**Six-axis robot arm with a deburring spindle**

**Who and why**
- Small foundries and metal shops deburr castings by hand; they can't fill the vacancies. They buy from our catalogue, install it themselves and have no robot engineer.

**What**
- A floor-mounted six-axis industrial arm, sold with a floating air spindle.

**Targets**
- Payload 10 kg at the flange, spindle included; moves at up to 2.5 g.
- Reach 1.58 m from the waist axis to the flange.
- At least 150°/s on the three main joints and 220°/s on the three wrist joints.
- Waist at least ±150°; last joint at least ±300°, to follow an edge round.
- Repeatability 0.1 mm.
- Cutter reaches 60 mm past the collet, into pockets.
- Mass up to 175 kg with spindle, for a workshop hoist.
- IP54, among metal dust.
- Holds its pose when power fails, and knows its position afterwards. Whatever keeps that memory is renewed without opening a joint.

**Must fit**
- Our plinth: 400 mm square top, four M16 bolts on a 280 mm square. The cable entry may overhang.
- Tools to ISO 9409-1-50-4-M6.
- Our drive cabinet: six 220 V AC servo outputs, 5.7 kW in all, on a size 32B heavy-duty plug (window 86 x 72, M5 on 110 x 65).
- Our stock spindle: 60 mm body, M60 x 2 nut, 6 mm collet, 6 bar, 60,000 rpm, float 40 to 180 N.

**Volume and cost**
- 400 a year.
- Works cost under €8,000 without cabinet and spindle.

**Maker**
- A machine builder with medium machining centres, lathes, grinding, sheet metal, welding, paint and assembly. Foundries, forges, moulders, gear cutters, heat treaters, extruders and electronics firms are within reach.

**Design reasoning**

**What 10 kg at 1.58 m asks**

1. **Load cases.** At 2.5 g the payload is 250 N, taken on the spindle's axis, 43 mm beyond the flange. I estimate the links with their drives at 30 kg (upper arm), 16 (elbow), 9 (forearm and fork) and 4 (wrist). Stretched level, the shoulder holds 9.81 × (30×0.33 + 16×0.71 + 9×1.13 + 4×1.36 + 10×1.49) = 508 N m. The elbow holds 9.81 × (16×0.06 + 9×0.48 + 4×0.70 + 10×0.84) = 162 N m.

2. **Backlash rules the gearing.** A planetary gearhead with 3 arcmin of play would move the flange by 0.00087 × 1585 = 1.4 mm. So the three main joints get cycloidal reducers and the wrist gets strain-wave units. Their own bearings carry the links; the bend joint has one more, on the side away from its reducer.

**Where arm and motors go**

3. **Lengths.** The shoulder stands 133 mm ahead of the waist. The upper arm is 650 mm, and the forearm 655 mm with a 90 mm rise. Reach is 133 + 650 + √(655² + 90²) + 141 = 1585 mm.

4. **Upper arm on one side.** An arm between two cheeks needs a second bearing and bores in line across the turret. Beside one cheek it needs neither. The elbow folds back to the centre plane, so 39 kg sits about 48 mm to one side of the shoulder bearings and 30 kg about 55 mm to the other. Their 18 and 16 N m nearly cancel.

5. **Wrist motors near their joints.** Motors at the elbow would need concentric shafts and bevel gears, with more play. Carried in fork and wrist, the J5 and J6 motors (1.2 and 0.65 kg) load the shoulder with about 23 N m, which it can spare. The roll motor sits above its axis and drives by belt; in line, it would block the cable way.

6. **Hollow waist.** A cable loop round a neck of 90 mm radius would pay out 0.47 m for 300°, out among the chips. The cables go down the axis instead, through a sleeve of 39 mm bore.

7. **Spindle across the flange.** In line with the last joint, that joint would only turn a round cutter about itself. Crosswise, it steers the cutter. The tip is then 197 mm off the axis, and 60 N there asks 12 N m.

**Torque, joint by joint**

| Joint | Holds, N m | Motor × ratio × 0.7 | Rated / peak | °/s |
|---|---|---|---|---|
| Waist | – | 6.4 × 99 × 0.7 = 443 | 340 / 850 | 190 |
| Shoulder | 508 | 9.5 × 101 × 0.7 = 672 | 570 / 1300 | 173 |
| Elbow | 162 | 3.2 × 107.7 × 0.7 = 241 | 230 / 410 | 223 |
| Roll | 20 | 1.27 × 75 × 0.7 = 67 | 51 / 127 | 250 |
| Bend | 20 | 0.64 × 100 × 0.7 = 45 | 40 / 82 | 270 |
| Twist | 12 | 0.32 × 100 × 0.7 = 22 | 22 / 54 | 336 |

8. The waist turns about 68 kg m² at full stretch, so its peak torque reaches 190°/s in 68 × 3.3 / 850 = 0.26 s, the rotor's own inertia aside. The motors total 5.7 kW, the cabinet's limit. Full joint speed runs them above their rated speed (2912 rpm against 2000 at the shoulder), so it is for short moves.

**Iron below, aluminium beyond**

9. **Materials.** The base is cast iron; turret and upper arm are ductile iron. The upper arm in aluminium would bend about 2.4 times as far with the same section, and the mass limit leaves room for iron. From the elbow outward nearly every kilogram loads the shoulder at 0.65 m or more, so those castings are A356. At the forearm's narrow end, 72 mm outside and 60 inside, the payload gives 250 × 408 / 19,000 = 5.4 MPa.

10. **Sand castings.** At 400 a year, dies for eight castings would not pay, and plain dies can't form the closed rooms. Weldments need more hours and stress relief. Sand asks for draft, cores with openings, and about 3 mm of stock on most milled faces. Link screws reach 1.5 to 2.5 diameters into the aluminium and are tightened as class 8.8.

11. **One pulley, three places.** The same 24-tooth pulley serves the roll motor, the bend motor and the bend reducer. This and reducers of catalogue sizes serve the cost aim, though their flanges are fitted to this arm.

**Wires through turning joints**

12. In the waist the cables are stripped to cores and screened pairs. About 250 mm along the axis is given 165° of twist, or 660° a metre; the roll's 475 mm get 180°, or 380° a metre. Torsion robot cables are usually rated for 360° at most, so the life of these cores and pairs isn't shown. Their makers must confirm both twists and a test bear them out before release; otherwise the waist needs 165 / 360 = 0.46 m of free length, and the roll 180 / 360 = 0.5 m. Two outside loops pass shoulder and elbow. A 22 mm bore leads through roll and forearm. The J6 leads wind round a sleeve in the bend joint. Nothing electrical crosses the last joint, so ±360° is free. Air hoses are the user's, and need enough slack for this turn.

13. Every motor has a spring-applied brake and a multi-turn encoder. Two 8.5 Ah cells at 0.6 mA keep the turn counts for 17 / 0.0006 = 28,000 hours. They sit on a tray behind the rear lid, which draws out by 100 mm.

**Making**
- Sand cast, then machined: base, turret, upper arm, elbow housing, rear cover, forearm, fork, wrist body. The upper arm is longer than our mill's travel; it is roughed on a long table and both reducer seats are ground.
- Milled: belt case, wrist plate, spindle bracket, stop block.
- Turned: collar, pulleys, stub, tool flange, elbow ring and sleeves. The waist pinion is also hobbed and case hardened.
- Laser cut, some bent: lid, bottom and wrist covers, motor plates, pulley flanges, tray, brackets, gaskets, pads. The conduit is sawn from tube, and an electronics firm makes the encoder board.
- Bought: motors, reducers, belts, bearings, seals, clamps, connector, cells, stop pins, spindle, burr, air regulator, valve and sling. The last three are packed loose and aren't among the model's pieces, so the packing list must name them.

**Assembly and service**
1. Join waist reducer, turret and base; add the waist motor.
2. Fit shoulder reducer and motor, then the upper arm.
3. Build the elbow on the bench and mount it.
4. Build the roll drive on its belt case, with the belt tensioned in the open, and slide it in.
5. Add collar, forearm and fork, then wrist body, bend drive, twist drive and flange.
6. Wire the lid and tray on the bench, thread the harness and close the covers.
7. Grease, set zeros with 5 mm pins and keys, and mount the spindle.

A new roll belt means drawing the roll drive out with forearm and wrist on it. I accept that for a tight elbow. Their 13 kg, with about 4 of roll drive and 4 of spindle, can drop when the screws are out, so a sling for the hoist comes with the arm and takes their weight before the screws are loosened.

**Check against the brief**
- Payload: holding is met; the shoulder holds 508 of 570 N m, on estimated masses. 2.5 g isn't shown yet. At full stretch, on the same masses, lifting 52 kg m² at 14.7 / 1.49 = 9.9 rad/s² brings the shoulder to 508 + 515 = 1,023 N m. The rotor, which I take at 0.002 kg m², adds 0.002 × 101² × 9.9 = 202, so 1,225 of the driver's limit of 1,300 are used; a limit of 1,030 would leave nothing for the rotor. At 1,300 the motor gives 18.4 N m, about twice its rated torque, and it can give three times for seconds. Cycloidal units of this size usually take 2.5 × 784 = 1,960 N m in starts and stops, and the carrier's twelve M8 screws hold (9 × 58 + 3 × 42) mm × 17.2 kN × 0.15 = 1,670 N m by friction, even tightened as class 8.8. The elbow, with 9.9 × 21.9 kg m² on top of its 162 N m, needs 379 of 410. Both joints keep under a tenth in hand on guesses, so the links must be weighed and the rotor's inertia taken from its data sheet; if the sums then fail, the drivers' limits must rise. Closer in, 2.5 g is to be worked out and tested.
- Reach: met, 1585 mm.
- Speeds: met, lowest 173°/s on the main joints and 250°/s in the wrist, for short moves.
- Turning range: met, waist ±165°, last joint ±360°.
- Repeatability: missed when the waist reverses, else to be tested. The waist's spur pair has 0.2 mm of play at 63 mm radius; through 33:1 that is 0.15 mm at full reach when the waist reverses. The reducer can add up to 1 arcmin, the usual catalogue limit for cycloidal units, or 0.00029 × 1585 = 0.46 mm, so finer spur teeth would not cure it. Fine positions must be approached from one side; the reducer's own play is to be measured. Following an edge, the waist reverses in mid-cut, where this can't help. So the miss stays open: either the waist's whole play comes down to 0.1 / 1585 rad, or 0.2 arcmin, or the buyer agrees that the spindle's float takes up the rest.
- Cutter reach: met, 75 mm. The price is a slender burr: 60 N at mid-head bends its 6 mm shank by 60 × 66 / 21.2 = 187 MPa, and 180 N would give 560. A regulator and a valve limit it to 60 N and 30,000 rpm, so the spindle's full force and speed are missed with this burr. Set too high, it can snap and fly, so both come with the arm, locked at these values. Is 60 N enough in deep pockets? The buyer must say.
- Mass: met, 154 kg.
- IP54: to be tested; gaskets, O-rings, lip seals and sealant are provided.
- Holding at power loss: to be tested.
- Position memory: met; cells change at the rear lid.
- Plinth: met, feet 334 mm across. Flange (four M6 on 50 mm), cabinet plug (window 86 × 72, M5 on 110 × 65), power (5.7 of 5.7 kW) and spindle (60 mm bore, M60 × 2 nut) fits: met.
- Cost: not costed; castings, drives and hours have to be priced against the €8,000 before release. Sand castings, catalogue reducer sizes and the shared pulley serve it.
- Stops: missed at full speed. They take a stalled motor, but the loaded arm only at about a fifth of full speed (14 J of some 375 J at the waist). The controller slows each axis ahead of its limit. Should it fail, the arm can break out and strike someone, so longer buffers and stronger stops must take full speed on all three axes; the waist has 15° a side to spare for them. Over that way its 375 J mean 375 / 0.262 = 1,430 N m on average, or 9.8 kN at the pads' 146 mm radius, besides the motor's push and its rotor's energy. Buffers, block, post and nose have to be worked out for this, and so have the way and the pins at shoulder and elbow. The model that follows doesn't have these stops yet, and they hold up its release.

design.py (build123d, millimetres) builds the pieces and their assembly, and ends with product, the parts list, where each made piece names the folder of its shop programs. Its other words: bodies: what moves as one, the first standing still; joins: how the copies of a body hold; joints: a tree, each at 0 in the pose drawn; holds_by: the pair that keeps a setting, or hand, or load; flexible: thin and springy; stops: copies that meet at the end of a range; couples: gears, screws, belts and cables; order: each copy with the way it comes from, and how far; show: about six seconds of the product at work; stands: false if it is held, hung or bolted down; mounted: what a wall, door or bench holds; carries: the load of its use; yearly: how many are made in a year; spec: the ratings, loads, sizes and flows of such a product; drives: what moves each axis; tools: tool points with their payload; unit: two parts of one bought reducer or screw; harnesses: wires and cables with their ends, holds and runs, cut to length. Part 1 of 4:

FILE: design.py
"""Six-axis industrial arm, 10 kg payload, 1.58 m reach, with a floating air spindle for deburring."""
import functools
import math
from collections import namedtuple

from build123d import *


# ---------------------------------------------------------------- words for sizes
# An outline is a list of corners (u, v, radius), counter-clockwise, joined by tangents; a negative radius is a hollow corner.
# A Cut is one machined feature. Its plane lies at the mouth and looks out of the metal.
# In a jig the drill has a longer point, and the reamer follows it to its full depth.
Cut = namedtuple("Cut", "kind name plane spots size depth head sink lead through jig", defaults=(0, 0, 0, 0, False, False))
Motor = namedtuple("Motor", "name square spigot spigot_h circle bolt shaft shaft_l flange stator brake cap cap_l box box_at grams")
Cycloid = namedtuple("Cycloid", "name d flange pilot pilot_l nose out out_l circle bolts bolt sink bore sun planet out_bolt out_spots dowel ring cranks grams")
Wave = namedtuple("Wave", "name case bores cup cam out bolts sink out_bolt out_spots dowel grams")
Angle = namedtuple("Angle", "t width foot leg foot_holes leg_holes")
Round = namedtuple("Round", "outside inside")  # steps of (diameter, length) along the axis
Clamp = namedtuple("Clamp", "bore height pitch")
CENTRE = [(0, 0)]
PITCH = {3: 0.5, 4: 0.7, 5: 0.8, 6: 1, 8: 1.25, 10: 1.5, 32: 1.5}
CLEAR = {3: 3.4, 4: 4.5, 5: 5.5, 6: 6.6, 8: 9, 10: 11, 16: 17.5}
HEAD = {3: 5.5, 4: 7, 5: 8.5, 6: 10, 8: 13, 10: 16}
COUNTERBORE = {3: 6.5, 4: 8, 5: 10, 6: 11, 8: 14, 10: 18, 16: 32}
KEY = {8: (3, 1.4), 14: (5, 2.3), 19: (6, 2.8), 22: (6, 2.8)}  # DIN 6885: width, depth in the hub
SHAFT_THREAD = {8: (3, 8), 19: (6, 18), 22: (6, 18)}  # in the end of a motor's shaft: size, depth
DRAFT, STOCK, LEAD, CORNER = 1.2, 3, 0.5, 4
PLAY, SLIDE = 0.06, 0.01  # of a pilot, and of a bearing's outer ring (H7)
GASKET, GASKET_GAP = 1, 0.8
CORD, CORD_GAP = 2, 1.6
DOWEL = {4: 12, 5: 14, 6: 12, 8: 20}  # ISO 2338, diameter: length; half of it stands in each piece
DOWEL_END_ROOM = 0.5
SLOT_GIVE = 0.5  # each way: the second dowel of a pair stands in a slot that points at the first
# Beside a carrier's pilot, a diamond pin only clocks: its head bears on two lands, and gives 0.08 each way toward the pilot
DIAMOND_LAND, DIAMOND_PLAY, DIAMOND_FLANK, DIAMOND_OVER = 1.8, 0.04, 30, 0.02  # a p6 shank in an H7 hole
# The open edges of the castings' milled faces are chamfered for hand and paint; cuts that run out in the cast skin are deburred by hand. Neither is drawn
EDGE_BREAK = 0.5
ZERO_KEY = 5  # an axis is at zero when a key or a pin of this size enters the notches or holes of both its links


def up(z, x=0, y=0): return Plane((x, y, z), (1, 0, 0), (0, 0, 1))
def down(z, x=0, y=0): return Plane((x, y, z), (1, 0, 0), (0, 0, -1))
def near(y, x=0, z=0): return Plane((x, y, z), (1, 0, 0), (0, -1, 0))
def far(y, x=0, z=0): return Plane((x, y, z), (1, 0, 0), (0, 1, 0))
def front(x, y=0, z=0): return Plane((x, y, z), (0, 1, 0), (1, 0, 0))
def rear(x, y=0, z=0): return Plane((x, y, z), (0, -1, 0), (-1, 0, 0))
def radial(r, angle, z): return Plane((*polar(r, angle), z), (0, 0, 1), (*polar(1, angle), 0))
def polar(r, angle): return r * math.cos(math.radians(angle)), r * math.sin(math.radians(angle))
def circle(d, count, start=None): return [polar(d / 2, (180 / count if start is None else start) + 360 * k / count) for k in range(count)]
def four(u, v, u0=0, v0=0): return [(u0 - u, v0 - v), (u0 + u, v0 - v), (u0 + u, v0 + v), (u0 - u, v0 + v)]
def pair(u, v=0): return [(-u, v), (u, v)]
def flipped(spots): return [(u, -v) for u, v in spots]
def oblong(u0, v0, u1, v1, r): return [(u0 + r, v0 + r, r), (u1 - r, v0 + r, r), (u1 - r, v1 - r, r), (u0 + r, v1 - r, r)]
def square(u, v, r): return oblong(-u, -v, u, v, r)
def grown(corners, by): return [(u, v, r + by) for u, v, r in corners]
def faced(name, plane, u0, v0, u1, v1): return Cut("face", name, plane, CENTRE, (u0, v0, u1, v1))
def pocket(name, plane, corners, depth): return Cut("pocket", name, plane, CENTRE, corners, depth)
def seat(name, plane, d, depth, lead=LEAD): return Cut("seat", name, plane, CENTRE, d, depth, lead=lead)
def spigot(name, plane, d, height, reach): return Cut("spigot", name, plane, CENTRE, d, height, head=2 * reach, lead=LEAD)
def drilled(name, plane, spots, d, depth, through=True): return Cut("hole", name, plane, spots, d, depth, through=through)
def bolted(name, plane, spots, m, depth, sink=0): return Cut("hole", name, plane, spots, CLEAR[m], depth, COUNTERBORE[m] if sink else 0, sink, through=True)
def tapped(name, plane, spots, m, depth, sink=0, through=False): return Cut("tap", name, plane, spots, m, depth, COUNTERBORE[m] if sink else 0, sink, through=through)
def reamed(name, plane, spots, d, depth, through=False): return Cut("ream", name, plane, spots, d, depth, through=through)
def dowelled(plane, spots, d): return reamed("dowel", plane, spots, d, DOWEL[d] / 2 + DOWEL_END_ROOM)
def slotted(plane, spots, d, depth): return pocket("dowel slot", plane, [(*(b + side * SLOT_GIVE * (b - a) / math.dist(*spots) for a, b in zip(*spots)), (d + SLIDE) / 2) for side in (-1, 1)], depth)
def notched(plane, r, angle, depth): return pocket("zero notch", plane, [(*polar(r + out, angle), ZERO_KEY / 2) for out in (0, 6)], depth)


# ---------------------------------------------------------------- axes
SHOULDER_X, SHOULDER_Z = 133, 448
UPPER_ARM, ELBOW_RISE, FOREARM = 650, 90, 655
FLANGE_X, SPINDLE_X = 141, 43

# ---------------------------------------------------------------- bought drives
# Speeds are rated ones. Full joint speed asks 3135, 2912, 4000, 3125, 4500 and 5600 rpm for short moves; the back EMF is then
# 135, 186, 172, 92, 116 and 120 V of the 219 V that the drivers can give.
MOTOR = {
    1: Motor("AC servo motor 100 mm, 220 V 2 kW 6.4 Nm 3000 rpm, 24 V brake, absolute encoder, shaft seal", 100, 95, 3, 115, 8, 19, 50, 12, 177, 30, 64, 42, (26, 38), 158, 7800),
    2: Motor("AC servo motor 130 mm, 220 V 2 kW 9.5 Nm 2000 rpm, 24 V brake, absolute encoder, shaft seal", 130, 110, 4, 145, 8, 22, 45, 12, 136, 44, 84, 36, (22, 38), 116, 10000),
    3: Motor("AC servo motor 80 mm, 220 V 1 kW 3.2 Nm 3000 rpm, 24 V brake, absolute encoder", 80, 70, 3, 90, 6, 19, 35, 8, 104, 36, 70, 44, (12, 22), 88, 3700),
    4: Motor("AC servo motor 60 mm, 220 V 400 W 1.27 Nm 3000 rpm, 24 V brake, absolute encoder", 60, 50, 3, 70, 4, 14, 25, 7.5, 72, 28, 56, 22, (8, 16), 24, 1600),
    5: Motor("AC servo motor 60 mm, 220 V 200 W 0.64 Nm 3000 rpm, 24 V brake, absolute encoder", 60, 50, 3, 70, 4, 14, 25, 7.5, 54, 28, 56, 22, (8, 16), 18, 1200),
    6: Motor("AC servo motor 40 mm, 220 V 100 W 0.32 Nm 3000 rpm, 24 V brake, absolute encoder, shaft seal", 40, 30, 2.5, 46, 3, 8, 25, 5, 54, 28, 37, 22, (6, 12), 36, 650),
}
# Reducers have the ratings of their catalogue sizes; flanges, lengths, pilots and bolt patterns are fitted to this arm
SHOULDER_BOLTS = [polar(r, group + turn) for group in (90, 210, 330) for r, turn in ((58, -18), (58, 0), (58, 18), (42, 0))]
ELBOW_BOLTS = pair(35) + four(33, 25)
CYCLOID = {
    1: Cycloid("hollow cycloidal reducer size 35C, 33:1, with main bearings, seal and centre gear", 196, 50, 160, 6, 2, 140, 57, 178, 12, 8, 9, 56, 66, 40, 10, circle(116, 8), [(-58, 0)], 52, 2, 10500),
    2: Cycloid("cycloidal reducer size 80N, 101:1, 784 Nm, with main bearings, seal and input gear", 190, 24, 160, 20, 8, 135, 37, 175, 16, 8, 0, 30, 22, 60, 8, SHOULDER_BOLTS, [(34, 44)], 130, 3, 9300),
    3: Cycloid("cycloidal reducer size 25N on a 145 mm flange, 107.67:1, 245 Nm, with main bearings, seal and input gear", 145, 20, 122, 16, 9, 105, 34, 134, 16, 6, 0, 24, 18, 46, 8, ELBOW_BOLTS, [(18, 35)], 95, 2, 4700),
}
SPUR_GAP, SPUR_WIDTH, SHAFT_SHOULDER, END_SCREW_GRIP = 3, 9, 5, 21
INPUT_HUB, SEAL_CONE = {2: 36, 3: 30}, (1.5, 5)  # DIN 3760: the cone on the hub's end opens the lip of a seal; depth, length
RATIO = {1: 33, 2: 101, 3: 323 / 3, 4: 50, 5: 100, 6: 100}
MODULE, PINION_TEETH, WHEEL_TEETH, BACKLASH = 2, 21, 63, 0.1
BELT_PITCH, BELT_WIDTH, BELT_BACK, BELT_LINE = 5, 9, 1.7, 0.57  # HTD 5M
SMALL_TEETH, LARGE_TEETH, GROOVE, GROOVE_DEPTH, TOOTH_WIDTH = 24, 36, 3.2, 2.2, 10.5
TRUNK, BASE_CLAMP, LOOP, CLAMP_WIDTH, CLAMP_FOOT = Clamp(26.5, 18, 19.5), Clamp(21, 16, 17), Clamp(19, 15, 16), 16, 6
GLAND, GLAND_BORE, BUSH_BORE = 32, 15, 8
# Stop pins (diameter, length) are hardened dowels, pressed into the upper arm, each in a rubber buffer. A stalled motor puts 18 kN and 370 MPa on the shoulder's,
# and 8 kN and 370 MPa on the elbow's. The stops take a stalled drive, and the loaded arm at a fifth of its speed (14, 9 and 3 J on the first three axes).
# They don't take it at full speed: the controller slows each axis ahead of its limit, and drops the brakes if it is too fast for the way that is left
SHOULDER_PIN, ELBOW_PIN, PIN_PROUD, BUFFER_T, BUFFER_L = (20, 60), (16, 50), 28, 4, 27
PIN_OVER, PIN_HOLE_UNDER, BUFFER_UNDER = 0.015, 0.02, 0.6  # an m6 pin, and an undersize reamer

# ---------------------------------------------------------------- base, from the floor under J1
FLOOR_BOLT, FOOT_AT, FOOT_R, FOOT_H = 140, 135, 32, 25
PLATE_HALF, PLATE_Z, PLATE_T = 155, 6, 15
CONE = [(150, 20), (134, 33), (121, 60), (112, 90), (102, 156)]
CONE_WALL, CONE_TOP, NECK_R, BASE_TOP, BASE_ROOF = 12, 160, 90, 176, 152
BOX_X, BOX_HALF, BOX_TOP, BOX_MID = -200, 78, 141, 74
BOX_ROOM, BOX_MOUTH = square(68, 57, 16), square(62, 50, 10)
LID_BOLTS = four(67, 57)
POST = [(-172, -40, 6), (-116, -15, 6), (-116, 15, 6), (-172, 40, 6)]
POST_TOP, STOP_X, STOP_H, STOP_SUNK, STOP_HALF, STOP_R = 216, -149, 26, 6, 18.5, 4.5  # the block is keyed into the post
STOP_FLANK, NOSE_HALF, PAD, PAD_T, PAD_AT = 13, 16, square(19, 9.5, 2), 5, (146, POST_TOP + 10.5)  # the turret's nose lies flat on a pad at 180 degrees less the flank's angle
STOP = [(u, side * (polar(-STOP_X - u, STOP_FLANK)[1] - NOSE_HALF - PAD_T - STOP_R) / polar(1, STOP_FLANK)[0], STOP_R) for u, side in four(STOP_HALF, 1)]
STOP_BOLTS = pair(10)
SOLE_D, SOLE_T, SOLE_Z, SOLE_BOLTS = 284, 1.5, 5, circle(270, 6)
EARTH, ROOF_BOSS = (0, -74), 6
# The waist's grease is changed through a port in the neck, under the reducer: pumped in there, it drives the old grease up and out at the turret
DRAIN_ANGLE, DRAIN_D, DRAIN_Z, DRAIN_RING = 45, 5, 167.5, 12
DRAIN = [polar(58, DRAIN_ANGLE)]
DRAIN_PORT = dict(plug=Cut("tap", "lower waist grease port", radial(NECK_R, DRAIN_ANGLE, DRAIN_Z), CENTRE, 8, 12, jig=True),
                  grease=Cut("hole", "grease way", radial(NECK_R, DRAIN_ANGLE, DRAIN_Z), CENTRE, DRAIN_D, 35, jig=True))
SHELF, SHELF_Z, SHELF_T, SHELF_CLAMP_X = oblong(64, -24, 135, 24, 6), 54, 13, 73  # it holds the lower end of the harness's twist length
BRACKET_T, BRACKET_HEEL, BRACKET_BOLTS = 4, 19, pair(12)
TURRET_Z = BASE_TOP - 3 + CYCLOID[1].out_l
BASE = dict(
    feet=faced("feet", down(0), -170, -170, 170, 170),
    sole=seat("seat of the bottom cover", down(SOLE_Z - 3), SOLE_D + 12, 3, 0),
    sole_bolts=tapped("bottom cover screws", down(SOLE_Z), SOLE_BOLTS, 4, 8),
    carrier=bolted("carrier screws", down(BASE_ROOF), CYCLOID[1].out_spots, 10, 27, 7),
    earth=tapped("earth screw", down(BASE_ROOF - ROOF_BOSS, *EARTH), CENTRE, 5, 12, 2)._replace(head=22),
    dowels=reamed("floor dowels", down(0), four(FOOT_AT - 19, FOOT_AT), 10, 12),
    post=faced("top of the post", up(POST_TOP), -185, -50, -105, 50),
    top=faced("top of the neck", up(BASE_TOP), -95, -95, 95, 95),
    pilot=seat("pilot of the carrier", up(BASE_TOP), CYCLOID[1].out, 3),
    way=seat("cable way", up(BASE_TOP - 3), 76, 23),
    dowel=dowelled(up(BASE_TOP - 3), flipped(CYCLOID[1].dowel), 8),
    drain=drilled("grease way", up(BASE_TOP - 3), DRAIN, DRAIN_D, BASE_TOP - 3 - DRAIN_Z, False),
    clamp=tapped("clamp screws", down(SHELF_Z, SHELF_CLAMP_X), [(0, -BASE_CLAMP.pitch), (0, BASE_CLAMP.pitch)], 4, 8),
    floor=bolted("floor bolts", up(FOOT_H), four(FLOOR_BOLT, FLOOR_BOLT), 16, FOOT_H, 2),
    key=pocket("seat of the stop block", up(POST_TOP, STOP_X), grown(STOP, PLAY), STOP_SUNK),
    stop=tapped("stop block screws", up(POST_TOP - STOP_SUNK, STOP_X), STOP_BOLTS, 8, 20),
    mouth=faced("face of the box", rear(BOX_X, 0, BOX_MID), -82, -72, 82, 72),
    lid=tapped("lid screws", rear(BOX_X, 0, BOX_MID), LID_BOLTS, 5, 9),
    plate=drilled("rivet holes of the rating plate", near(-BOX_HALF, -149, 72), four(29, 28), 2.5, 6, False),
)
STOP_BLOCK = dict(bolts=bolted("screws", up(STOP_H), STOP_BOLTS, 8, STOP_H, 9), zero=notched(up(STOP_H), STOP_HALF + STOP_R, 0, 5))

# ---------------------------------------------------------------- rear box: lid, connector, tray and board
# The lid's window and threads are those of a heavy-duty bulkhead housing, size 32B: 86 x 72, and M5 on 110 x 65.
LID, LID_T, PLUG_Z, PLUG_HALF, PLUG_T, PLUG_L = square(74, 64, 6), 6, 2, (47, 43), 5, 67
LID_WINDOW, PLUG_FLANGE, PLUG_BOLTS = oblong(-43, PLUG_Z - 36, 43, PLUG_Z + 36, 4), oblong(-62, PLUG_Z - 45, 62, PLUG_Z + 45, 4), four(55, 32.5, 0, PLUG_Z)
INSERT, INSERT_SPOTS, INSERT_AT, INSERT_L = square(42, 17, 4), [(0, PLUG_Z + v) for v in (17.5, -17.5)], 1, 30
TRAY_Z, BOARD_X, BOARD_SIZE, BOARD_T, BOARD_LIFT = 27, 52, (72, 54), 1.6, 5
BOARD_BOLTS = four(17, 22)
CELL_D, CELL_L, CELL_X, CELL_Y, TRAY_CLAMP_X = 26, 50, 42, 43, 148
BAR_X, BAR_Y, BAR_SIZE, BAR_WAYS, BAR_PITCH, BAR_BOLTS = 126, -49, (62, 8, 8), 9, 5, pair(27)  # earth bar
TRAY_BOLTS = pair(46.5, 12)
LID_THREADS = {5: PLUG_BOLTS, 4: [(u, TRAY_Z + h - BOX_MID) for u, h in TRAY_BOLTS]}
TRAY = Angle(BRACKET_T, 116, 160, 21, [(3, BOARD_X + u, v) for u, v in BOARD_BOLTS] + [(3, CELL_X + CELL_L / 2, v) for v in (-CELL_Y, CELL_Y)]
             + [(4, TRAY_CLAMP_X, v) for v in (-BASE_CLAMP.pitch, BASE_CLAMP.pitch)] + [(4, BAR_X + u, BAR_Y) for u, _ in BAR_BOLTS], [(CLEAR[4], h, v) for v, h in TRAY_BOLTS])

# ---------------------------------------------------------------- turret, from its underside on J1
J2 = (SHOULDER_X, SHOULDER_Z - TURRET_Z)
RIM_R, RIM_H, DRUM_R, DRUM_H, CHIMNEY_R, CHIMNEY_H = 121, 22, 99, 75, 31, 105
CHEEK_Y, CHEEK_BACK, HEAD_BACK, J2_SEAT_Y, J2_MOTOR_Y = -50, -35, 6, -48, 38
EYE = (43, -24, 315)
CHEEK = [(-80, 66, 7), (80, 66, 7), (99, 100, -12), (*J2, 106), (44, 301, 17), (-73, 98, 14)]
WINDOW = oblong(-38, 50, 36, 119, 8)
RELIEF = oblong(-130, 50, 26, 340, 10)
NOSE_DROP = 8
NOSE = [(92, 6 - NOSE_DROP, 6), (146, 6 - NOSE_DROP, 6), (222, 160, 6), (92, 160, 6)]
NOSE_PANEL = [(110, 26, 6), (149, 26, 6), (199, 131, 6), (110, 131, 6)]
REAR_STOP, STOP_TOP = [oblong(5, 201, 35, 211, 3), oblong(5, 180, 35, 190, 3), oblong(6, 183, 14, 208, 3)], -74
FRONT_STOP = [(J2[0] + u, J2[1] + v, r) for u, v, r in ((*polar(99.5, -26), 3.5), (*polar(101.5, -26), 3.5), (105.5, -3.5, 3.5), (99.5, -3.5, 3.5), (*polar(46, -14), -50))]
CHEEK_PANEL, RIM_BOSSES = oblong(50, 88, 80, 118, 5), (240, 300)
J1_MOTOR_Y, J1_MOTOR_Z = MODULE * (PINION_TEETH + WHEEL_TEETH) / 2, 79
PEDESTAL = oblong(-55, 11, 55, 85, 6)
GEAR_ROOM_D, GEAR_ROOM_H, WHEEL_Z, WHEEL_W = 150, 50, 29, 18
TRUNK_Z, TURRET_BRACKET, SHOULDER_ZERO = 138, (146, 288), (-64, 84)
LOOP_BRACKET = Angle(BRACKET_T, 46, 27, 100, [(CLEAR[5], BRACKET_HEEL, v) for v, _ in BRACKET_BOLTS], [(4, 90, v) for v in (-LOOP.pitch, LOOP.pitch)])
TURRET = dict(
    under=faced("underside", down(0), -RIM_R - 2, -RIM_R - 5, RIM_R + 2, RIM_R + 5),
    pilot=seat("pilot of the waist reducer", down(0), CYCLOID[1].pilot, CYCLOID[1].pilot_l + CORD_GAP),
    bearing=seat("seat of the centre gear bearing", down(GEAR_ROOM_H), 72 + SLIDE, 9),
    relief=seat("relief of the inner ring", down(GEAR_ROOM_H + 9), 65, 2, 0),
    seal=seat("seat of the sleeve seal", down(GEAR_ROOM_H + 11), 55, 7),
    case=tapped("waist case screws", down(0), circle(CYCLOID[1].circle, CYCLOID[1].bolts), 8, 16),
    zero=notched(down(0), RIM_R, 180, 5),
    deck=pocket("face of the waist motor", up(J1_MOTOR_Z + 6, 0, J1_MOTOR_Y), oblong(-56, -51, 56, 60, 5.5), 6),
    spigot=seat("pilot of the waist motor", up(J1_MOTOR_Z, 0, J1_MOTOR_Y), MOTOR[1].spigot, MOTOR[1].spigot_h + CORD_GAP),
    motor=tapped("waist motor screws", up(J1_MOTOR_Z, 0, J1_MOTOR_Y), circle(MOTOR[1].circle, 4), 8, 15),
    rim=tapped("guard screws in the rim", up(RIM_H), [polar(111, a) for a in (180, 240, 300)], 8, RIM_H, 4, True),
    grease=tapped("waist vent", up(DRUM_H + 2, -64, 18), CENTRE, 8, 27, 3, True),
    fill=tapped("waist grease port", near(-DRUM_R, 0, 45), CENTRE, 8, 26, 1.5, True),
    eye_face=seat("face of the lifting eye", up(EYE[2] + 6, *EYE[:2]), 28, 6, 0),
    eye=tapped("lifting eye", up(EYE[2], *EYE[:2]), CENTRE, 10, 20),
    flange=seat("face of the shoulder reducer", near(CHEEK_Y, *J2), CYCLOID[2].d + 2, J2_SEAT_Y - CHEEK_Y, 0),
    pilot2=seat("pilot of the shoulder reducer", near(J2_SEAT_Y, *J2), CYCLOID[2].pilot, CYCLOID[2].pilot_l + CORD_GAP),
    case2=tapped("shoulder case screws", near(J2_SEAT_Y, *J2), circle(CYCLOID[2].circle, CYCLOID[2].bolts), 8, 18),
    back=faced("face of the shoulder motor", far(J2_MOTOR_Y, *J2), -70, -70, 70, 70),
    spigot2=seat("pilot of the shoulder motor", far(J2_MOTOR_Y, *J2), MOTOR[2].spigot, MOTOR[2].spigot_h + CORD_GAP),
    motor2=tapped("shoulder motor screws", far(J2_MOTOR_Y, *J2), circle(MOTOR[2].circle, 4), 8, 15),
    bracket=tapped("bracket screws", far(HEAD_BACK, TURRET_BRACKET[0], TURRET_BRACKET[1] + BRACKET_HEEL), BRACKET_BOLTS, 5, 11),
    clamp=tapped("clamp screws", far(-TRUNK.height, 0, TRUNK_Z), pair(TRUNK.pitch), 4, 8),
    zero2=reamed("zero hole", near(CHEEK_Y, *J2), [SHOULDER_ZERO], ZERO_KEY, 16),
    zero_way=drilled("way of the zero pin", far(HEAD_BACK, *J2), flipped([SHOULDER_ZERO]), 9, HEAD_BACK - CHEEK_Y - 14, False),
    vent=tapped("shoulder vent", up(J2[1] + 106, J2[0], -16), CENTRE, 8, 33, 3, True),
)
RIM_HOLES = {angle: Cut("recess", "holes of the rim's bosses", radial(RIM_R + 2.5, angle, RIM_H / 2 - 1), CENTRE, 5, 4, jig=True) for angle in RIM_BOSSES}
PINION = Round([(MODULE * (PINION_TEETH + 2), 20), (34, 26)], [(MOTOR[1].shaft, 46)])
WAIST_SLEEVE, SLEEVE_BUSH = Round([(74, 5), (47, 108), (45, 22)], [(39, 135)]), Round([(46, 3), (39.05, 10)], [(35, 13)])
WAIST_SLEEVE_CUTS = dict(bolts=bolted("screws", down(0), circle(65, 4, 0), 4, 5))

# ---------------------------------------------------------------- upper arm, from J2
ARM_IN, ARM_PARTING, ARM_OUT, ARM_WALL = -82, -90, -125, 7
LOW_HUB_Y, TOP_HUB_Y = -127, -121
# Side outlines: radius below, radius above, and the front flank as (x, z).
ARM_WIDEST = (81, 66, [(81, 85), (75, 200), (62, 425), (55, 555), (59, 600)])
ARM_FACE = (79, 64, [(70, 85), (53, 215), (43, 425), (48, 555), (56, 600)])
ARM_ROOM = [[(-57, 110, 14), (56, 110, 14), (33, 545, 14), (-46, 545, 14)], [(-56, 110, 14), (32, 110, 14), (19, 545, 14), (-45, 545, 14)]]
ARM_LUG, ARM_LUG_Y, ELBOW_ZERO = [(40, -29, 5), (102, -8, 7), (102, -1, 7), (40, 16, 5)], -112, (101, -5)
BOW_TIES = [(-6, 108), (-10, 496)]
BOW_TIE = [(-22, -11, 9), (0, -28, -16), (22, -11, 9), (22, 11, 9), (0, 28, -16), (-22, 11, 9)]
ARM_BRACKET_Z, ARM_WINDOW = 246, square(18, 32, 12)
ARM_BRACKET_BOLTS = four(26, 36)
ARM_BRACKET = Angle(BRACKET_T, 68, 104, 90, [(CLEAR[5], 58 + v, u) for u, v in ARM_BRACKET_BOLTS], [(4, 80, v) for v in (-LOOP.pitch, LOOP.pitch)])
ARM_WINDOWS = [ARM_BRACKET_Z - 58, UPPER_ARM - ARM_BRACKET_Z + 58]
SHOULDER_PIN_AT, ELBOW_PINS_AT = [polar(110, 104)], [polar(110, -82), (86, -5)]
ARM_HELD_BY = [(3, 7), (0, 1)]  # bolt holes of each hub with a recess for a fixture screw
ARM = dict(
    inside=faced("inner face", far(ARM_IN), -86, -UPPER_ARM - 70, 114, 86),
    pilot=seat("pilot of the shoulder carrier", far(ARM_IN), CYCLOID[2].out, 3),
    pilot2=seat("pilot of the elbow carrier", far(ARM_IN, 0, UPPER_ARM), CYCLOID[3].out, 3),
    room=seat("shoulder grease room", far(ARM_IN - 3), 56, 22, 0),
    room2=seat("elbow grease room", far(ARM_IN - 3, 0, UPPER_ARM), 44, 22, 0),
    recesses=Cut("recess", "recesses", far(ARM_IN), [(spots[k][0], -spots[k][1] - z) for spots, z, held in zip((SHOULDER_BOLTS, ELBOW_BOLTS), (0, UPPER_ARM), ARM_HELD_BY) for k in held], 14, 8),
    brackets=tapped("bracket screws", far(ARM_IN), [(u, v - z) for z in ARM_WINDOWS for u, v in ARM_BRACKET_BOLTS], 5, ARM_WALL, through=True),
    pin=reamed("shoulder stop pin", far(ARM_IN), flipped(SHOULDER_PIN_AT), SHOULDER_PIN[0] - PIN_HOLE_UNDER, SHOULDER_PIN[1] - PIN_PROUD),
    pins=reamed("elbow stop pins", far(ARM_IN, 0, UPPER_ARM), flipped(ELBOW_PINS_AT), ELBOW_PIN[0] - PIN_HOLE_UNDER, ELBOW_PIN[1] - PIN_PROUD),
    dowel=dowelled(far(ARM_IN - 3), flipped(CYCLOID[2].dowel), 8),
    dowel2=dowelled(far(ARM_IN - 3, 0, UPPER_ARM), flipped(CYCLOID[3].dowel), 8),
    zero=reamed("shoulder zero hole", far(ARM_IN), flipped([SHOULDER_ZERO]), ZERO_KEY, 10),
    zero2=reamed("elbow zero hole", far(ARM_IN, 0, UPPER_ARM), flipped([ELBOW_ZERO]), ZERO_KEY, ARM_IN - ARM_LUG_Y, True),
    earth=tapped("earth screw", far(ARM_IN, 30, UPPER_ARM / 2), CENTRE, 5, ARM_WALL, through=True),
    hub=faced("lower hub", near(LOW_HUB_Y), -82, -82, 82, 82),
    hub2=pocket("upper hub", near(ARM_OUT, 0, UPPER_ARM), [(0, -36, 47), (0, 6, 68)], TOP_HUB_Y - ARM_OUT),
    bolts=bolted("shoulder carrier screws", near(LOW_HUB_Y), SHOULDER_BOLTS, 8, 42, 10),
    bolts2=bolted("elbow carrier screws", near(TOP_HUB_Y, 0, UPPER_ARM), ELBOW_BOLTS, 8, 36, 9),
    plug_face=seat("face of the grease plug", near(LOW_HUB_Y), 18, 1, 0),
    grease=tapped("shoulder grease port", near(LOW_HUB_Y), CENTRE, 8, 20, through=True),
    grease2=tapped("elbow grease port", near(TOP_HUB_Y, 0, UPPER_ARM - 38), CENTRE, 8, 36, through=True),
    pads=tapped("dress pack threads", near(ARM_OUT - 2), [(x + u, z) for x, z in BOW_TIES for u in (-20, 20)], 5, ARM_WALL + 4),
    pads2=tapped("upper dress pack threads", near(ARM_OUT), [(-33, 551), (26, 551)], 5, ARM_WALL + 2),
)
ARM = {name: cut._replace(jig=True) for name, cut in ARM.items()}

# ---------------------------------------------------------------- elbow, from J3
BARREL_R, BARREL_Y, J3_SEAT_Y, J3_MOTOR_Y, BULKHEAD = 81, -53, -51, 78, (-18, -6)
ELBOW_HALF, ELBOW_WALL, ELBOW_TOP, ELBOW_FRONT, ELBOW_CROWN = 50, 6, 208, 148, 20
ELBOW_SIDE = [(-12, 50, 12), (50, -24, 12), (ELBOW_FRONT - 12, 16, 16), (ELBOW_FRONT - 8, ELBOW_TOP - 12, 12), (-12, ELBOW_TOP - 12, 12)]
ELBOW_BARS, BAR_TOP = (45, 103), 215
ELBOW_LUGS, ELBOW_RIB = [oblong(100, 2, 119, 20, 3), [(-32, -85, 3), (-14, -91, 3), (-14, -77, 3), (-32, -71, 3)]], [(84, 48, 3), (68, 71, 3)]
ELBOW_LUG_Y = -71.5  # each lug meets 16 of its buffer's length
RING_AT, RING_Y, PORT_AT = (41, 147), -54, (80, 95)  # the ring frames a spare port, whose floor is drilled for the user's lines
BACK_Z, BACK_DEPTH, BACK_WALL = 149, 18, 4
BACK_HALF, BACK_SINK = ELBOW_TOP - BACK_Z, 11
BACK, BACK_BOLTS = square(ELBOW_HALF, BACK_HALF, 10)[:2] + square(ELBOW_HALF, BACK_HALF, ELBOW_CROWN)[2:], pair(44, -47) + pair(44, 26)
CASE_BOLTS, CASE_DOWELS = pair(38.5, -48) + pair(39, 95), pair(20, -56)
MOUTH_SIDE = [(22, 68, 12), (36.5, 135, 5.5), (36.5, 168, 5.5), (26.5, 180, 5.5)]  # it passes the roll motor on its plate, and leaves a sealing land of 4 or more between its broken edges
MOUTH = MOUTH_SIDE + [(-u, v, r) for u, v, r in MOUTH_SIDE[::-1]]
TIE_BAR, TIE_BAR_D = (52, 76), 9
ELBOW = dict(
    flange=seat("face of the elbow reducer", near(BARREL_Y), CYCLOID[3].d + 2, J3_SEAT_Y - BARREL_Y, 0),
    pilot=seat("pilot of the elbow reducer", near(J3_SEAT_Y), CYCLOID[3].pilot, CYCLOID[3].pilot_l + CORD_GAP),
    seal=seat("seat of the input seal", near(BULKHEAD[0]), 42, 7),
    way=seat("way of the input gear", near(BULKHEAD[0] + 7), 34, 7, 0),
    case=tapped("elbow case screws", near(J3_SEAT_Y), circle(CYCLOID[3].circle, CYCLOID[3].bolts), 6, 17),
    zero=reamed("zero hole", near(-ELBOW_HALF), [ELBOW_ZERO], ZERO_KEY, 8),
    ring_face=seat("face of the ring", near(RING_Y - STOCK, *RING_AT), 78, STOCK, 0),
    ring=seat("seat of the ring", near(RING_Y, *RING_AT), 48, 7),
    back=faced("face of the elbow motor", far(J3_MOTOR_Y), -84, -84, 84, 84),
    spigot=seat("pilot of the elbow motor", far(J3_MOTOR_Y), MOTOR[3].spigot, 16),
    motor=tapped("elbow motor screws", far(J3_MOTOR_Y), circle(MOTOR[3].circle, 4), 6, 13, through=True),
    bracket=tapped("bracket screws", far(J3_MOTOR_Y, 0, -57), BRACKET_BOLTS, 5, 13, through=True),
    port=tapped("cable gland", far(ELBOW_HALF, *PORT_AT), CENTRE, GLAND, ELBOW_WALL, through=True),
    mouth=faced("front face", front(ELBOW_FRONT), -54, -8, 54, ELBOW_TOP + 4),
    opening=pocket("front opening", front(ELBOW_FRONT), MOUTH, 16),
    belt_case=tapped("belt case screws", front(ELBOW_FRONT, 0, ELBOW_RISE), CASE_BOLTS, 6, 15),
    dowels=reamed("belt case dowels", front(ELBOW_FRONT, 0, ELBOW_RISE), CASE_DOWELS, 5, 8),
    hatch=faced("rear face", rear(0, 0, BACK_Z), -54, -63, 54, 63),
    cover=tapped("rear cover screws", rear(0, 0, BACK_Z), BACK_BOLTS, 4, 10),
    vent=tapped("elbow vent", rear(-BARREL_R, -25), CENTRE, 8, 25, 3, True),
    bars=faced("tool pads", up(BAR_TOP), 30, -46, 118, 46),
    pads=tapped("tool pad threads", up(BAR_TOP), [(x, y) for x in ELBOW_BARS for y in (-30, 30)], 5, 6),
)
RING = Round([(48.09, 6), (70, 4)], [(40, 10)])
BACK_COVER = dict(
    rim=faced("rim", down(0), -54, -63, 54, 63),
    **{f"scallop{k}": pocket("screw scallop", up(BACK_DEPTH), [(u, v, 4.5), (u + math.copysign(8, u), v, 4.5)], BACK_SINK) for k, (u, v) in enumerate(BACK_BOLTS)},
    bolts=bolted("screws", up(BACK_DEPTH - BACK_SINK), BACK_BOLTS, 4, BACK_DEPTH - BACK_SINK),
)

# ---------------------------------------------------------------- J4, from the elbow's front face, z along the forearm
COLLAR_R, CASE_T, CASE_STEP, BELT_ROOM, J4_CENTRES = 69, 30, 5, 22, 61.8
BELT_CASE = [(0, 0, COLLAR_R), (61, 54, -12), (39, 94, 10), (-39, 94, 10), (-61, 54, -12), (4 - COLLAR_R, 32, 4), (4 - COLLAR_R, -32, 4)]
PLATE_WING = [(27, -27, 4), (34, -22, -3), (38, -14, 3), (38, 14, 3), (34, 22, -3), (27, 27, 4)]
PLATE, PLATE_T4, PLATE_BOLTS, PLATE_SLIDE = PLATE_WING + [(-u, -v, r) for u, v, r in PLATE_WING], 5, four(36, 9), 4
J4_FLANGE, J4_FLANGE_T, J4_PILOT, J4_OUT, J4_OUT_L, J4_SHAFT, J4_BORE = 110, 18, 70, 80, 38, 38, 29
J4_BOLTS, J4_OUT_BOLTS, J4_SHAFT_BOLTS, FOREARM_BOLTS, SLEEVE_BOLTS = circle(100, 10, 0), circle(66, 8), circle(33.5, 4), circle(125, 8), circle(42, 3)
J4_DOWEL, FOREARM_DOWEL, FORK_DOWEL, J5_DOWEL, J6_DOWEL = [(0, 33)], [(0, 62)], [(0, 29)], [(21, 0)], [(0, -20.5)]
# With the roll at -90, a key reaches the belt case's lower screws through forearm and collar; they back right out within their counterbores
KEY_WAYS, KEY_WAY_D = [(-v, u) for u, v in CASE_BOLTS[:2]], 7
CASE = dict(
    room=pocket("belt room", down(0), [(0, -J4_CENTRES, 25), (0, 0, 34)], BELT_ROOM),
    plate=tapped("motor plate screws", down(0, 0, J4_CENTRES), PLATE_BOLTS, 4, 10),
    dowel=reamed("dowel", down(0), flipped(CASE_DOWELS[:1]), 5, 9),
    slot=slotted(down(0), flipped(CASE_DOWELS), 5, 8),
    step=spigot("round face", up(CASE_T), 2 * COLLAR_R - 1, CASE_STEP, 114),
    pilot=seat("pilot of the reducer", up(CASE_T), J4_PILOT, CASE_T - BELT_ROOM + 1),
    reducer=tapped("reducer screws", up(CASE_T), J4_BOLTS, 4, 11),
    bolts=bolted("case screws", up(CASE_T), CASE_BOLTS, 6, CASE_T, 22),
    zero=notched(up(CASE_T), COLLAR_R, 0, CASE_STEP - 1),
    arch=pocket("arched face of the hose clamp", rear(-COLLAR_R, 0, 12.5), [(-22, 0, 10.5), (36, 0, 10.5)], 1),
    pad=tapped("hose clamp threads", rear(1 - COLLAR_R, 0, 12.5), pair(22), 5, 9),
)
SMALL_D, LARGE_D = (round(n * BELT_PITCH / math.pi - 2 * BELT_LINE, 2) for n in (SMALL_TEETH, LARGE_TEETH))
SMALL_L, LARGE_L, LARGE_WIDTH, GUIDE_D, GUIDE_T, GUIDE_BOLTS = 19, 16, 12, 42, 2, [(0, -12), (0, 12)]  # two flanges on each small pulley guide the belt
SMALL_PULLEY = Round([(28, 7), (GUIDE_D, 1.5), (SMALL_D, TOOTH_WIDTH)], [(MOTOR[4].shaft, SMALL_L)])
SMALL_PULLEY_CUTS = dict(set_screw=tapped("set screw", far(14, 0, 3.5), CENTRE, 4, 7.5, through=True), flange=tapped("flange screws", up(SMALL_L), GUIDE_BOLTS, 3, 7.5))
LARGE_PULLEY = Round([(50, LARGE_L - LARGE_WIDTH), (LARGE_D, LARGE_WIDTH)], [(28, 3), (J4_SHAFT, LARGE_L - 3)])
LARGE_PULLEY_CUTS = dict(bolts=bolted("screws", down(0), J4_SHAFT_BOLTS, 3, 3))
LARGE_PULLEY_AT, BELT_AT = 4, 14.3
COLLAR_AT, COLLAR_L = CASE_T + 1, 47
COLLAR = Round([(2 * COLLAR_R, COLLAR_L), (90 - PLAY, 3)], [(113, 35), (J4_OUT, 2), (32, 13)])
COLLAR_CUTS = dict(
    bolts=bolted("output screws", up(COLLAR_L + 3), J4_OUT_BOLTS, 5, 13, 6),
    forearm=tapped("forearm screws", up(COLLAR_L), FOREARM_BOLTS, 6, 17),
    sleeve=tapped("sleeve screws", up(COLLAR_L + 3), SLEEVE_BOLTS, 3, 7),
    keys=drilled("ways of the key", up(COLLAR_L), KEY_WAYS, KEY_WAY_D, COLLAR_L),
    dowel=dowelled(up(COLLAR_L), FOREARM_DOWEL, 5),
    dowel2=dowelled(down(J4_OUT_L - 1), flipped(J4_DOWEL), 5),
    zero=notched(down(0), COLLAR_R, 0, 4),
)
CABLE_WAY, CONDUIT_L = 22, 230.7  # roll sleeve, conduit and fork make one smooth bore, through which the harness is pushed
ROLL_SLEEVE_L = 92
ROLL_SLEEVE = Round([(27, ROLL_SLEEVE_L - 8), (31.9, 5), (50, 3)], [(CABLE_WAY, ROLL_SLEEVE_L - 5), (26, 5)])
CABLE_BUSH = Round([(CABLE_WAY + 0.4, 10), (28, 2)], [(BUSH_BORE, 12)])
ROLL_SLEEVE_CUTS = dict(bolts=bolted("screws", up(ROLL_SLEEVE_L), SLEEVE_BOLTS, 3, 3))
TUBE_L, TUBE_FLANGE, TUBE_END_R, TUBE_END_T, TUBE_WALL, TUBE_WAY = 235, 17, 47, 12, 6, 25
TUBE = [(54, 31), (48, 43), (44.5, 60), (42.5, 90), (39, 150), (36, 205), (38, 220), (45, 230)]  # (radius, z)
TUBE_PILOT, FORK_PILOT, FORK_BOLTS = (90, 4), (70, 3), circle(38, 6)
TUBE_PILOTS = dict(collar=seat("pilot of the collar", down(0), *TUBE_PILOT), fork=seat("pilot of the fork", up(TUBE_L), *FORK_PILOT))
TUBE_CUTS = dict(
    bolts=bolted("flange screws", down(0), FOREARM_BOLTS, 6, TUBE_FLANGE + 11),
    keys=drilled("ways of the key", down(0), flipped(KEY_WAYS), KEY_WAY_D, TUBE_FLANGE + 11),
    way=Cut("hole", "cable way and face under the fork screws", down(TUBE_L - TUBE_END_T - 5), CENTRE, TUBE_WAY, TUBE_END_T + 10, 50, 2, through=True),
    fork=bolted("fork screws", up(TUBE_L - FORK_PILOT[1]), FORK_BOLTS, 6, TUBE_END_T),
    dowel=dowelled(down(0), flipped(FOREARM_DOWEL), 5),
    dowel2=dowelled(up(TUBE_L - FORK_PILOT[1]), FORK_DOWEL, 5),
)
SCALLOP_Z = TUBE_FLANGE - 2
SCALLOPS = Cut("seat", "counterbores of the flange screws", up(TUBE[0][1]), FOREARM_BOLTS, COUNTERBORE[6], TUBE[0][1] - SCALLOP_Z)

# ---------------------------------------------------------------- fork and wrist, from J5
FORK_ROOT = ELBOW_FRONT + COLLAR_AT + COLLAR_L + TUBE_L - FOREARM
J5_CENTRES, FORK_NEAR, FORK_FAR, FORK_GAP, FORK_FLOOR, THROAT_X = 115, -69, 79, 45, 52, -76
OVAL = [(-1, 0, 64), (-J5_CENTRES, 0, 57)]
THROAT = [(THROAT_X - 14, -76, 4), (95, -76, 4), (95, 76, 4), (THROAT_X - 14, 76, 4), (THROAT_X - 14, 66, 4), (THROAT_X - 20, 36, -20), (THROAT_X - 20, -36, -20), (THROAT_X - 14, -66, 4)]
OVAL_BOLTS, OVAL_T, OVAL_EDGE, OVAL_RIM = [(4, -57), (4, 57), (-120, 50), (-120, -50)], 4, 2, 6
MOTOR_ROOM, MOTOR_WINDOW = oblong(-164, -48, -82, 48, 14), oblong(-156, -31, -83, 31, 4.5)
WIRE_CLIPS, WIRE_CLIP_EYE, WIRE_CLIP_H, WIRE_CLIP_BORE = [((-42, 35), 90), (polar(42.5, -20), -20)], 9, 8, 6.5  # each clip's screw, and the way from it to the ring
J5_FLANGE, J5_BODY, J5_OUT, J5_OUT_Y = 90, 70, 54, 31
J5_BOLTS, J5_OUT_BOLTS, STUB_BOLTS = circle(80, 8), circle(34, 6), circle(66, 4)
FORK = dict(
    rim=faced("far rim", far(FORK_FAR), -178, -70, 70, 70),
    flange=seat("face of the reducer", far(FORK_FLOOR + 2), J5_FLANGE + 2, 2, 0),
    bore=seat("pilot of the reducer", far(FORK_FLOOR), J5_BODY, 9),
    reducer=tapped("reducer screws", far(FORK_FLOOR), J5_BOLTS, 4, 7, through=True),
    ledge=pocket("face of the motor plate", far(FORK_FAR, -J5_CENTRES), square(34, 43, 5.5), FORK_FAR - FORK_FLOOR),
    window=pocket("window of the motor", far(FORK_FLOOR + 2), MOTOR_WINDOW, 16),
    plate=tapped("motor plate screws", far(FORK_FLOOR, -J5_CENTRES), [(v, u) for u, v in PLATE_BOLTS], 4, 9, through=True),
    cover=tapped("far cover screws", far(FORK_FAR), OVAL_BOLTS, 4, 9),
    rim2=faced("near rim", near(FORK_NEAR), -178, -70, 70, 70),
    stub_face=seat("face of the stub", near(-FORK_FLOOR - 2), 78, 2, 0),
    bore2=seat("pilot of the stub", near(-FORK_FLOOR), 54, 9),
    stub=tapped("stub screws", near(-FORK_FLOOR), STUB_BOLTS, 4, 7, through=True),
    clip=tapped("wire clip screws", near(-FORK_FLOOR - 2), [spot for spot, _ in WIRE_CLIPS], 3, 5.5),
    cover2=tapped("near cover screws", near(FORK_NEAR), OVAL_BOLTS, 4, 9),
    end=faced("end of the spigot", rear(FORK_ROOT - FORK_PILOT[1]), -50, -50, 50, 50),
    root=spigot("spigot", rear(FORK_ROOT - FORK_PILOT[1]), FORK_PILOT[0] - PLAY, FORK_PILOT[1] + 0.3, 50),  # it bears on its end, where the screws are
    way=seat("seat of the cable bush", rear(FORK_ROOT - FORK_PILOT[1]), CABLE_WAY, 20),
    bolts=tapped("forearm screws", rear(FORK_ROOT - FORK_PILOT[1]), FORK_BOLTS, 6, 14.5, through=True),
    dowel=dowelled(rear(FORK_ROOT - FORK_PILOT[1]), FORK_DOWEL, 5),
    boss=tapped("hose clamp thread", up(63, -112), CENTRE, 6, 6),
    zero=notched(front(OVAL[0][0] + OVAL[0][2] + 1, FORK_GAP + 2), 0, 180, 3),
)
STUB = Round([(76, 3), (53.97, 7), (44, 3), (40.01, 7)], [(40, 5), (34, 15)])
STUB_CUTS = dict(bolts=bolted("screws", down(0), STUB_BOLTS, 4, 3), jacks=tapped("jacking threads", down(0), circle(66, 2, 0), 4, 3, through=True))
WRIST_HALF, WRIST_R, WRIST_FRONT, J6_PLATE_T = 43, 52, 74, 8
WRIST_SIDE = [(0, 0, WRIST_R), (40, -56, -12), (WRIST_FRONT, -40, 4), (WRIST_FRONT, 40, 4), (40, 56, -12)]
WRIST_ROOM, WRIST_ROOM_Y = [(0, 0, 43), (42, -36, -8), (WRIST_FRONT + 20, -24, 4), (WRIST_FRONT + 20, 24, 4), (42, 36, -8)], (-33, 23)
J6_PLATE_BOLTS, J6_DOWELS = four(36, 36), [(0, -37), (0, 37)]
# The bend sleeve turns with the wrist body inside the stub. The leads of J6 are tied to its outer end, and wind round it there like a clock spring
BEND_SLEEVE_Y, BEND_SLEEVE_L, BEND_SLEEVE_BOLTS, EAR_R, EAR_Y, LEAD_TIE_Z = -30.5, 37, circle(41, 2, 60), 4.2, -24, 31.5
BEND_SLEEVE = Round([(47.8, 2), (32, BEND_SLEEVE_L - 2)], [(27, BEND_SLEEVE_L)])
BEND_SLEEVE_CUTS = dict(
    bolts=bolted("screws", down(0), flipped(BEND_SLEEVE_BOLTS), 3, 2),
    way=pocket("way of the leads", up(BEND_SLEEVE_L), [(*polar(22, angle), 9.5) for angle in (210, 300)], 14),
    tie=drilled("hole of the cable tie", front(BEND_SLEEVE.outside[1][0] / 2, 0, LEAD_TIE_Z - 5), CENTRE, 3.4, 3),
)
J6_D, J6_L, J6_PILOT, J6_OUT, J6_OUT_L, J6_BOLTS, J6_OUT_BOLTS = 80, 42, 38, 50, 45, circle(66, 6, 0), circle(22, 6)
# An end screw draws the wave generator against the shoulder of the motor's shaft; it goes in through the output's grease port
J6_SHAFT_END, J6_HUB_GRIP, J6_PORT, J6_PORT_L, J6_PORT_SEAT = MOTOR[6].shaft_l - J6_PLATE_T, 4, 8, 9, 6
J6_ZERO, J6_CASE_DOWEL = 150, [polar(33, 30)]  # the zero notches of flange and reducer case face each other; a dowel clocks the case
WRIST = dict(
    side=faced("far side", far(WRIST_HALF), -56, -56, 82, 56),
    room=seat("room of the reducer", far(WRIST_HALF), J5_BODY + 4, 10),
    pilot=seat("pilot of the output", far(J5_OUT_Y + 2), J5_OUT, 2),
    dowel=reamed("dowel", far(J5_OUT_Y), flipped(J5_DOWEL), 4, J5_OUT_Y - WRIST_ROOM_Y[1], True),
    zero=notched(far(WRIST_HALF), WRIST_FRONT - 12, 0, 2.5),
    side2=faced("near side", near(-WRIST_HALF), -56, -56, 82, 56),
    bearing=seat("seat of the support bearing", near(-WRIST_HALF), 52 + SLIDE, 8.5),
    shoulder=seat("seat of the bend sleeve", near(-WRIST_HALF + 8.5), 48, WRIST_HALF - 8.5 + BEND_SLEEVE_Y, 0),
    sleeve=tapped("sleeve screws", near(BEND_SLEEVE_Y), BEND_SLEEVE_BOLTS, 3, EAR_Y - BEND_SLEEVE_Y, through=True),
    bolts=bolted("output screws", near(WRIST_ROOM_Y[1]), J5_OUT_BOLTS, 5, 8, 3),
    mouth=faced("front face", front(WRIST_FRONT), -50, -48, 50, 48),
    plate=tapped("plate screws", front(WRIST_FRONT), J6_PLATE_BOLTS, 5, 11),
    dowels=reamed("plate dowels", front(WRIST_FRONT), J6_DOWELS, 4, 7),
)
J6_PLATE_SIDE = square(WRIST_HALF, WRIST_HALF, 4)
J6_PLATE = dict(
    pilot=seat("pilot of the reducer", up(J6_PLATE_T), J6_PILOT, 3.5),
    spigot=seat("pilot of the motor", up(J6_PLATE_T - 3.5), MOTOR[6].spigot, 5, 0),
    bolts=bolted("plate screws", up(J6_PLATE_T), J6_PLATE_BOLTS, 5, J6_PLATE_T, 5),
    reducer=tapped("reducer screws", down(0), J6_BOLTS, 4, J6_PLATE_T, through=True),
    motor=tapped("motor screws", down(0), circle(MOTOR[6].circle, 4), 3, J6_PLATE_T, through=True),
    dowels=reamed("dowels", up(J6_PLATE_T), J6_DOWELS[:1] + J6_CASE_DOWEL, 4, J6_PLATE_T, True),
    slot=slotted(up(J6_PLATE_T), J6_DOWELS, 4, J6_PLATE_T + 0.5),
)
FLANGE_L, TOOL_BOLTS, TOOL_DOWEL = 16, circle(50, 4), [(0, 25)]  # ISO 9409-1-50-4-M6; its recess is 6 deep above the screw heads
FLANGE = Round([(70, 10), (63, 6)], [(J6_OUT, 2), (12, 4), (31.5, 10)])

FLANGE_CUTS = dict(
    bolts=bolted("output screws", up(6), J6_OUT_BOLTS, 4, 4),
    tool=tapped("tool screws", up(FLANGE_L), TOOL_BOLTS, 6, 7.5),
    dowel=reamed("tool dowel", up(FLANGE_L), TOOL_DOWEL, 6, 6),
    dowel2=reamed("dowel", down(2), flipped(J6_DOWEL), 4, FLANGE_L - 2, True),
    zero=notched(down(0), FLANGE.outside[0][0] / 2, -J6_ZERO, FLANGE.outside[0][1] + 0.5),
)

# Strain-wave units, from their mounting faces: case and bores are (diameter, from, to), the cup's room (diameter, from), the output (diameter, bore, from, to)
WAVE = {
    4: Wave("hollow strain wave reducer size 25, 50:1, with cross-roller bearing and seals", [(J4_PILOT, -3, 0), (J4_FLANGE, 0, J4_FLANGE_T), (91, J4_FLANGE_T, 34)], [(J4_SHAFT + 0.1, -3, 1)],
            (64, 1), 3, (J4_OUT, J4_SHAFT + 0.1, 22, J4_OUT_L), J4_BOLTS, J4_FLANGE_T, 5, J4_OUT_BOLTS, (J4_DOWEL, 5), 1450),
    5: Wave("strain wave reducer size 20, 100:1, 40 Nm, with input shaft, cross-roller bearing and seals", [(J5_FLANGE, -6, 0), (J5_BODY, 0, 18)], [(32, -6, -4), (17.1, -4, -2)],
            (51, -2), -1, (J5_OUT, 0, 9, FORK_FLOOR - J5_OUT_Y), J5_BOLTS, -6, 5, J5_OUT_BOLTS, (J5_DOWEL, 4), 850),
    6: Wave("strain wave reducer size 17, 100:1, 24 Nm, with cross-roller bearing and seal", [(J6_PILOT, -3, 0), (J6_D, 0, 4), (76, 4, 9), (J6_D, 9, J6_L)], [(20, -3, 2)],
            (44, 2), 4, (J6_OUT, 0, 30, J6_OUT_L), J6_BOLTS, 23, 4, J6_OUT_BOLTS, (J6_DOWEL, 4), 700),
}

# ---------------------------------------------------------------- tool, from the flange's face
HOLDER_R, HOLDER_LOW, HOLDER_TOP, SPINDLE_D, NUT_H = 37, -39, 33, 60, 17
HOLDER_SIDE = [(-1, -28, 2), (10, -42, -12), (SPINDLE_X, 0, HOLDER_R), (10, 42, -12), (-1, 28, 2)]
HOLDER = dict(
    bore=seat("bore of the spindle", up(HOLDER_TOP, SPINDLE_X), SPINDLE_D, HOLDER_TOP - HOLDER_LOW + 0.5),
    pilot=spigot("pilot for the flange", rear(-3), 31.46, 3, 52),
    dowel=reamed("dowel", rear(0), TOOL_DOWEL, 6, 6.5),
    bolts=bolted("flange screws and their access holes", front(SPINDLE_X + HOLDER_R), TOOL_BOLTS, 6, SPINDLE_X + HOLDER_R, SPINDLE_X + HOLDER_R - 6),
    slot=pocket("sight slot", near(-HOLDER_R, SPINDLE_X, HOLDER_TOP), [(0, -26, 2.2), (0, 4, 2.2)], 8),
)
FLOAT_Z, NOSE_END, COLLET_END, BURR_END = -30, -106, -122, -197
# The long burr is solid carbide and tapers toward its head, so that it first whirls at 70000 to 100000 rpm, as the collet gives: above the turbine's free speed.
BURR_SHANK, BURR_ROOT, BURR_NECK, BURR_HEAD, NUT_FLATS = 6, 9, 5.2, (6, 18), 16


# ---------------------------------------------------------------- modelling helpers
def tangents(corners):
    """For each corner: where its arc begins, the heading there, and where it ends."""
    normals = []
    for (u0, v0, r0), (u1, v1, r1) in zip(corners, corners[1:] + corners[:1]):
        turn = math.atan2(v1 - v0, u1 - u0) - math.acos((r0 - r1) / math.hypot(u1 - u0, v1 - v0))
        normals.append((math.cos(turn), math.sin(turn)))
    return [((u + r * a[0], v + r * a[1]), (-a[1], a[0]), (u + r * b[0], v + r * b[1])) for (u, v, r), a, b in zip(corners, normals[-1:] + normals, normals)]


def outline(corners, plane=Plane.XY):
    arcs = tangents(corners)
    with BuildSketch() as sketch:
        with BuildLine():
            for (start, heading, end), following in zip(arcs, arcs[1:] + arcs[:1]):
                TangentArc(start, end, tangent=heading)
                Line(end, following[0])
        make_face()
    return plane * sketch.face()


def prism(plane, corners, height, edge=0):
    with BuildPart() as part:
        extrude(outline(corners, plane), height, dir=plane.z_dir)
        if edge:
            ends = part.faces().sort_by(Axis(plane.origin, plane.z_dir))
            fillet(ends[0].edges() + ends[-1].edges(), edge)
    return part.part


def drafted(plane, corners, above, below=0, edge=0, edge_below=0, draft=DRAFT):
    """A cast body that narrows both ways from the plane, with rounded ends."""
    with BuildPart() as part:
        levels = sorted({-below, 0, above})
        loft([outline(grown(corners, -abs(h) * math.tan(math.radians(draft))), plane.offset(h)) for h in levels], ruled=True)
        for end, radius in ((-1, edge), (0, edge_below)):
            if radius:
                fillet(part.faces().sort_by(Axis(plane.origin, plane.z_dir))[end].edges(), radius)
    return part.part


def spun(points, plane=Plane.XY):
    """A body of revolution about the plane's normal, through (radius, height); a list among the points is a smooth curve."""
    runs = [p if isinstance(p, list) else [p] for p in points]
    with BuildPart() as part:
        with BuildSketch(Plane(plane.origin, plane.x_dir, -plane.y_dir)):
            with BuildLine():
                for run, following in zip(runs, runs[1:] + runs[:1]):
                    if len(run) > 1:
                        Spline(*run)
                    if run[-1] != following[0]:
                        Line(run[-1], following[0])
            make_face()
        revolve(axis=Axis(plane.origin, plane.z_dir))
    return part.part


def blend(body, radius=3):
    """Joins a body to the casting that is being built, with a fillet along the seam."""
    add(body)
    fillet(edges(Select.NEW), radius)


def tube(d, bore, z0, z1, plane=Plane.XY):
    return spun([(bore / 2, z0), (d / 2, z0), (d / 2, z1), (bore / 2, z1)], plane)


def contour(steps, side):
    """(radius, z) along the outside (side 1) or the bore (side -1) of a turned piece, with a lead-in on every proud corner."""
    points, z = [], 0
    for k, (d, length) in enumerate(steps):
        proud = [not 0 <= n < len(steps) or side * (d - steps[n][0]) > 0 for n in (k - 1, k + 1)]
        points += [(d / 2 - side * LEAD, z), (d / 2, z + LEAD)] if proud[0] else [(d / 2, z)]
        z += length
        points += [(d / 2, z - LEAD), (d / 2 - side * LEAD, z)] if proud[1] else [(d / 2, z)]
    return points


def turned(sizes):
    return spun(contour(sizes.outside, 1) + contour(sizes.inside, -1)[::-1])


def pilot_drill(cut):
    """Diameter and full depth of the drill that starts a hole."""
    if cut.kind == "tap":
        return round(cut.size - PITCH[cut.size] + 0.001, 1), cut.depth + (0.5 if cut.through else 2 * PITCH[cut.size])
    return (round(cut.size - 0.2, 1), cut.depth + 1) if cut.kind == "ream" else (cut.size, cut.depth + 0.5 * cut.through)


def cutter(cut):
    """The metal that one feature takes away, about its mouth."""
    over = 3 * STOCK
    if cut.kind == "face":
        u0, v0, u1, v1 = cut.size
        return Solid.make_box(u1 - u0, v1 - v0, over, Plane((u0, v0, 0)))
    if cut.kind == "pocket":
        return prism(up(-cut.depth), cut.size, cut.depth + 1)
    r = cut.size / 2
    if cut.kind == "seat":
        return spun([(0, -cut.depth), (r, -cut.depth), (r, -cut.lead), (r + cut.lead, 0), (r + cut.lead, 1), (0, 1)])
    if cut.kind == "spigot":
        return spun([(r, -cut.depth), (cut.head / 2, -cut.depth), (cut.head / 2, 1), (r - cut.lead - 1, 1), (r, -cut.lead)])
    d, depth = pilot_drill(cut)
    full = depth if cut.through or (cut.jig and cut.kind == "ream") else cut.depth
    mouth = [(r, -cut.sink), (cut.head / 2, -cut.sink), (cut.head / 2, 2)] if cut.head else [(r, 2)]
    return spun([(0, -depth - (0.3 if cut.jig else 0.18) * d), (d / 2, -depth), (d / 2, -full), (r, -full), *mouth, (0, 2)])


def machine(cuts):
    """Cuts the features, in turn, from the part that is being built."""
    for cut in cuts.values():
        tool = cutter(cut)
        with Locations(cut.plane), Locations(*cut.spots):
            add(tool, mode=Mode.SUBTRACT)


def holes(plane, spots, d, depth):
    with Locations(plane.offset(-depth / 2)), Locations(*spots):
        Cylinder(d / 2, depth, mode=Mode.SUBTRACT)


def keyway(shaft, z0, z1):
    width, depth = KEY[shaft]
    return Solid.make_box(shaft / 2 + depth, width, z1 - z0, Plane((0, -width / 2, z0)))
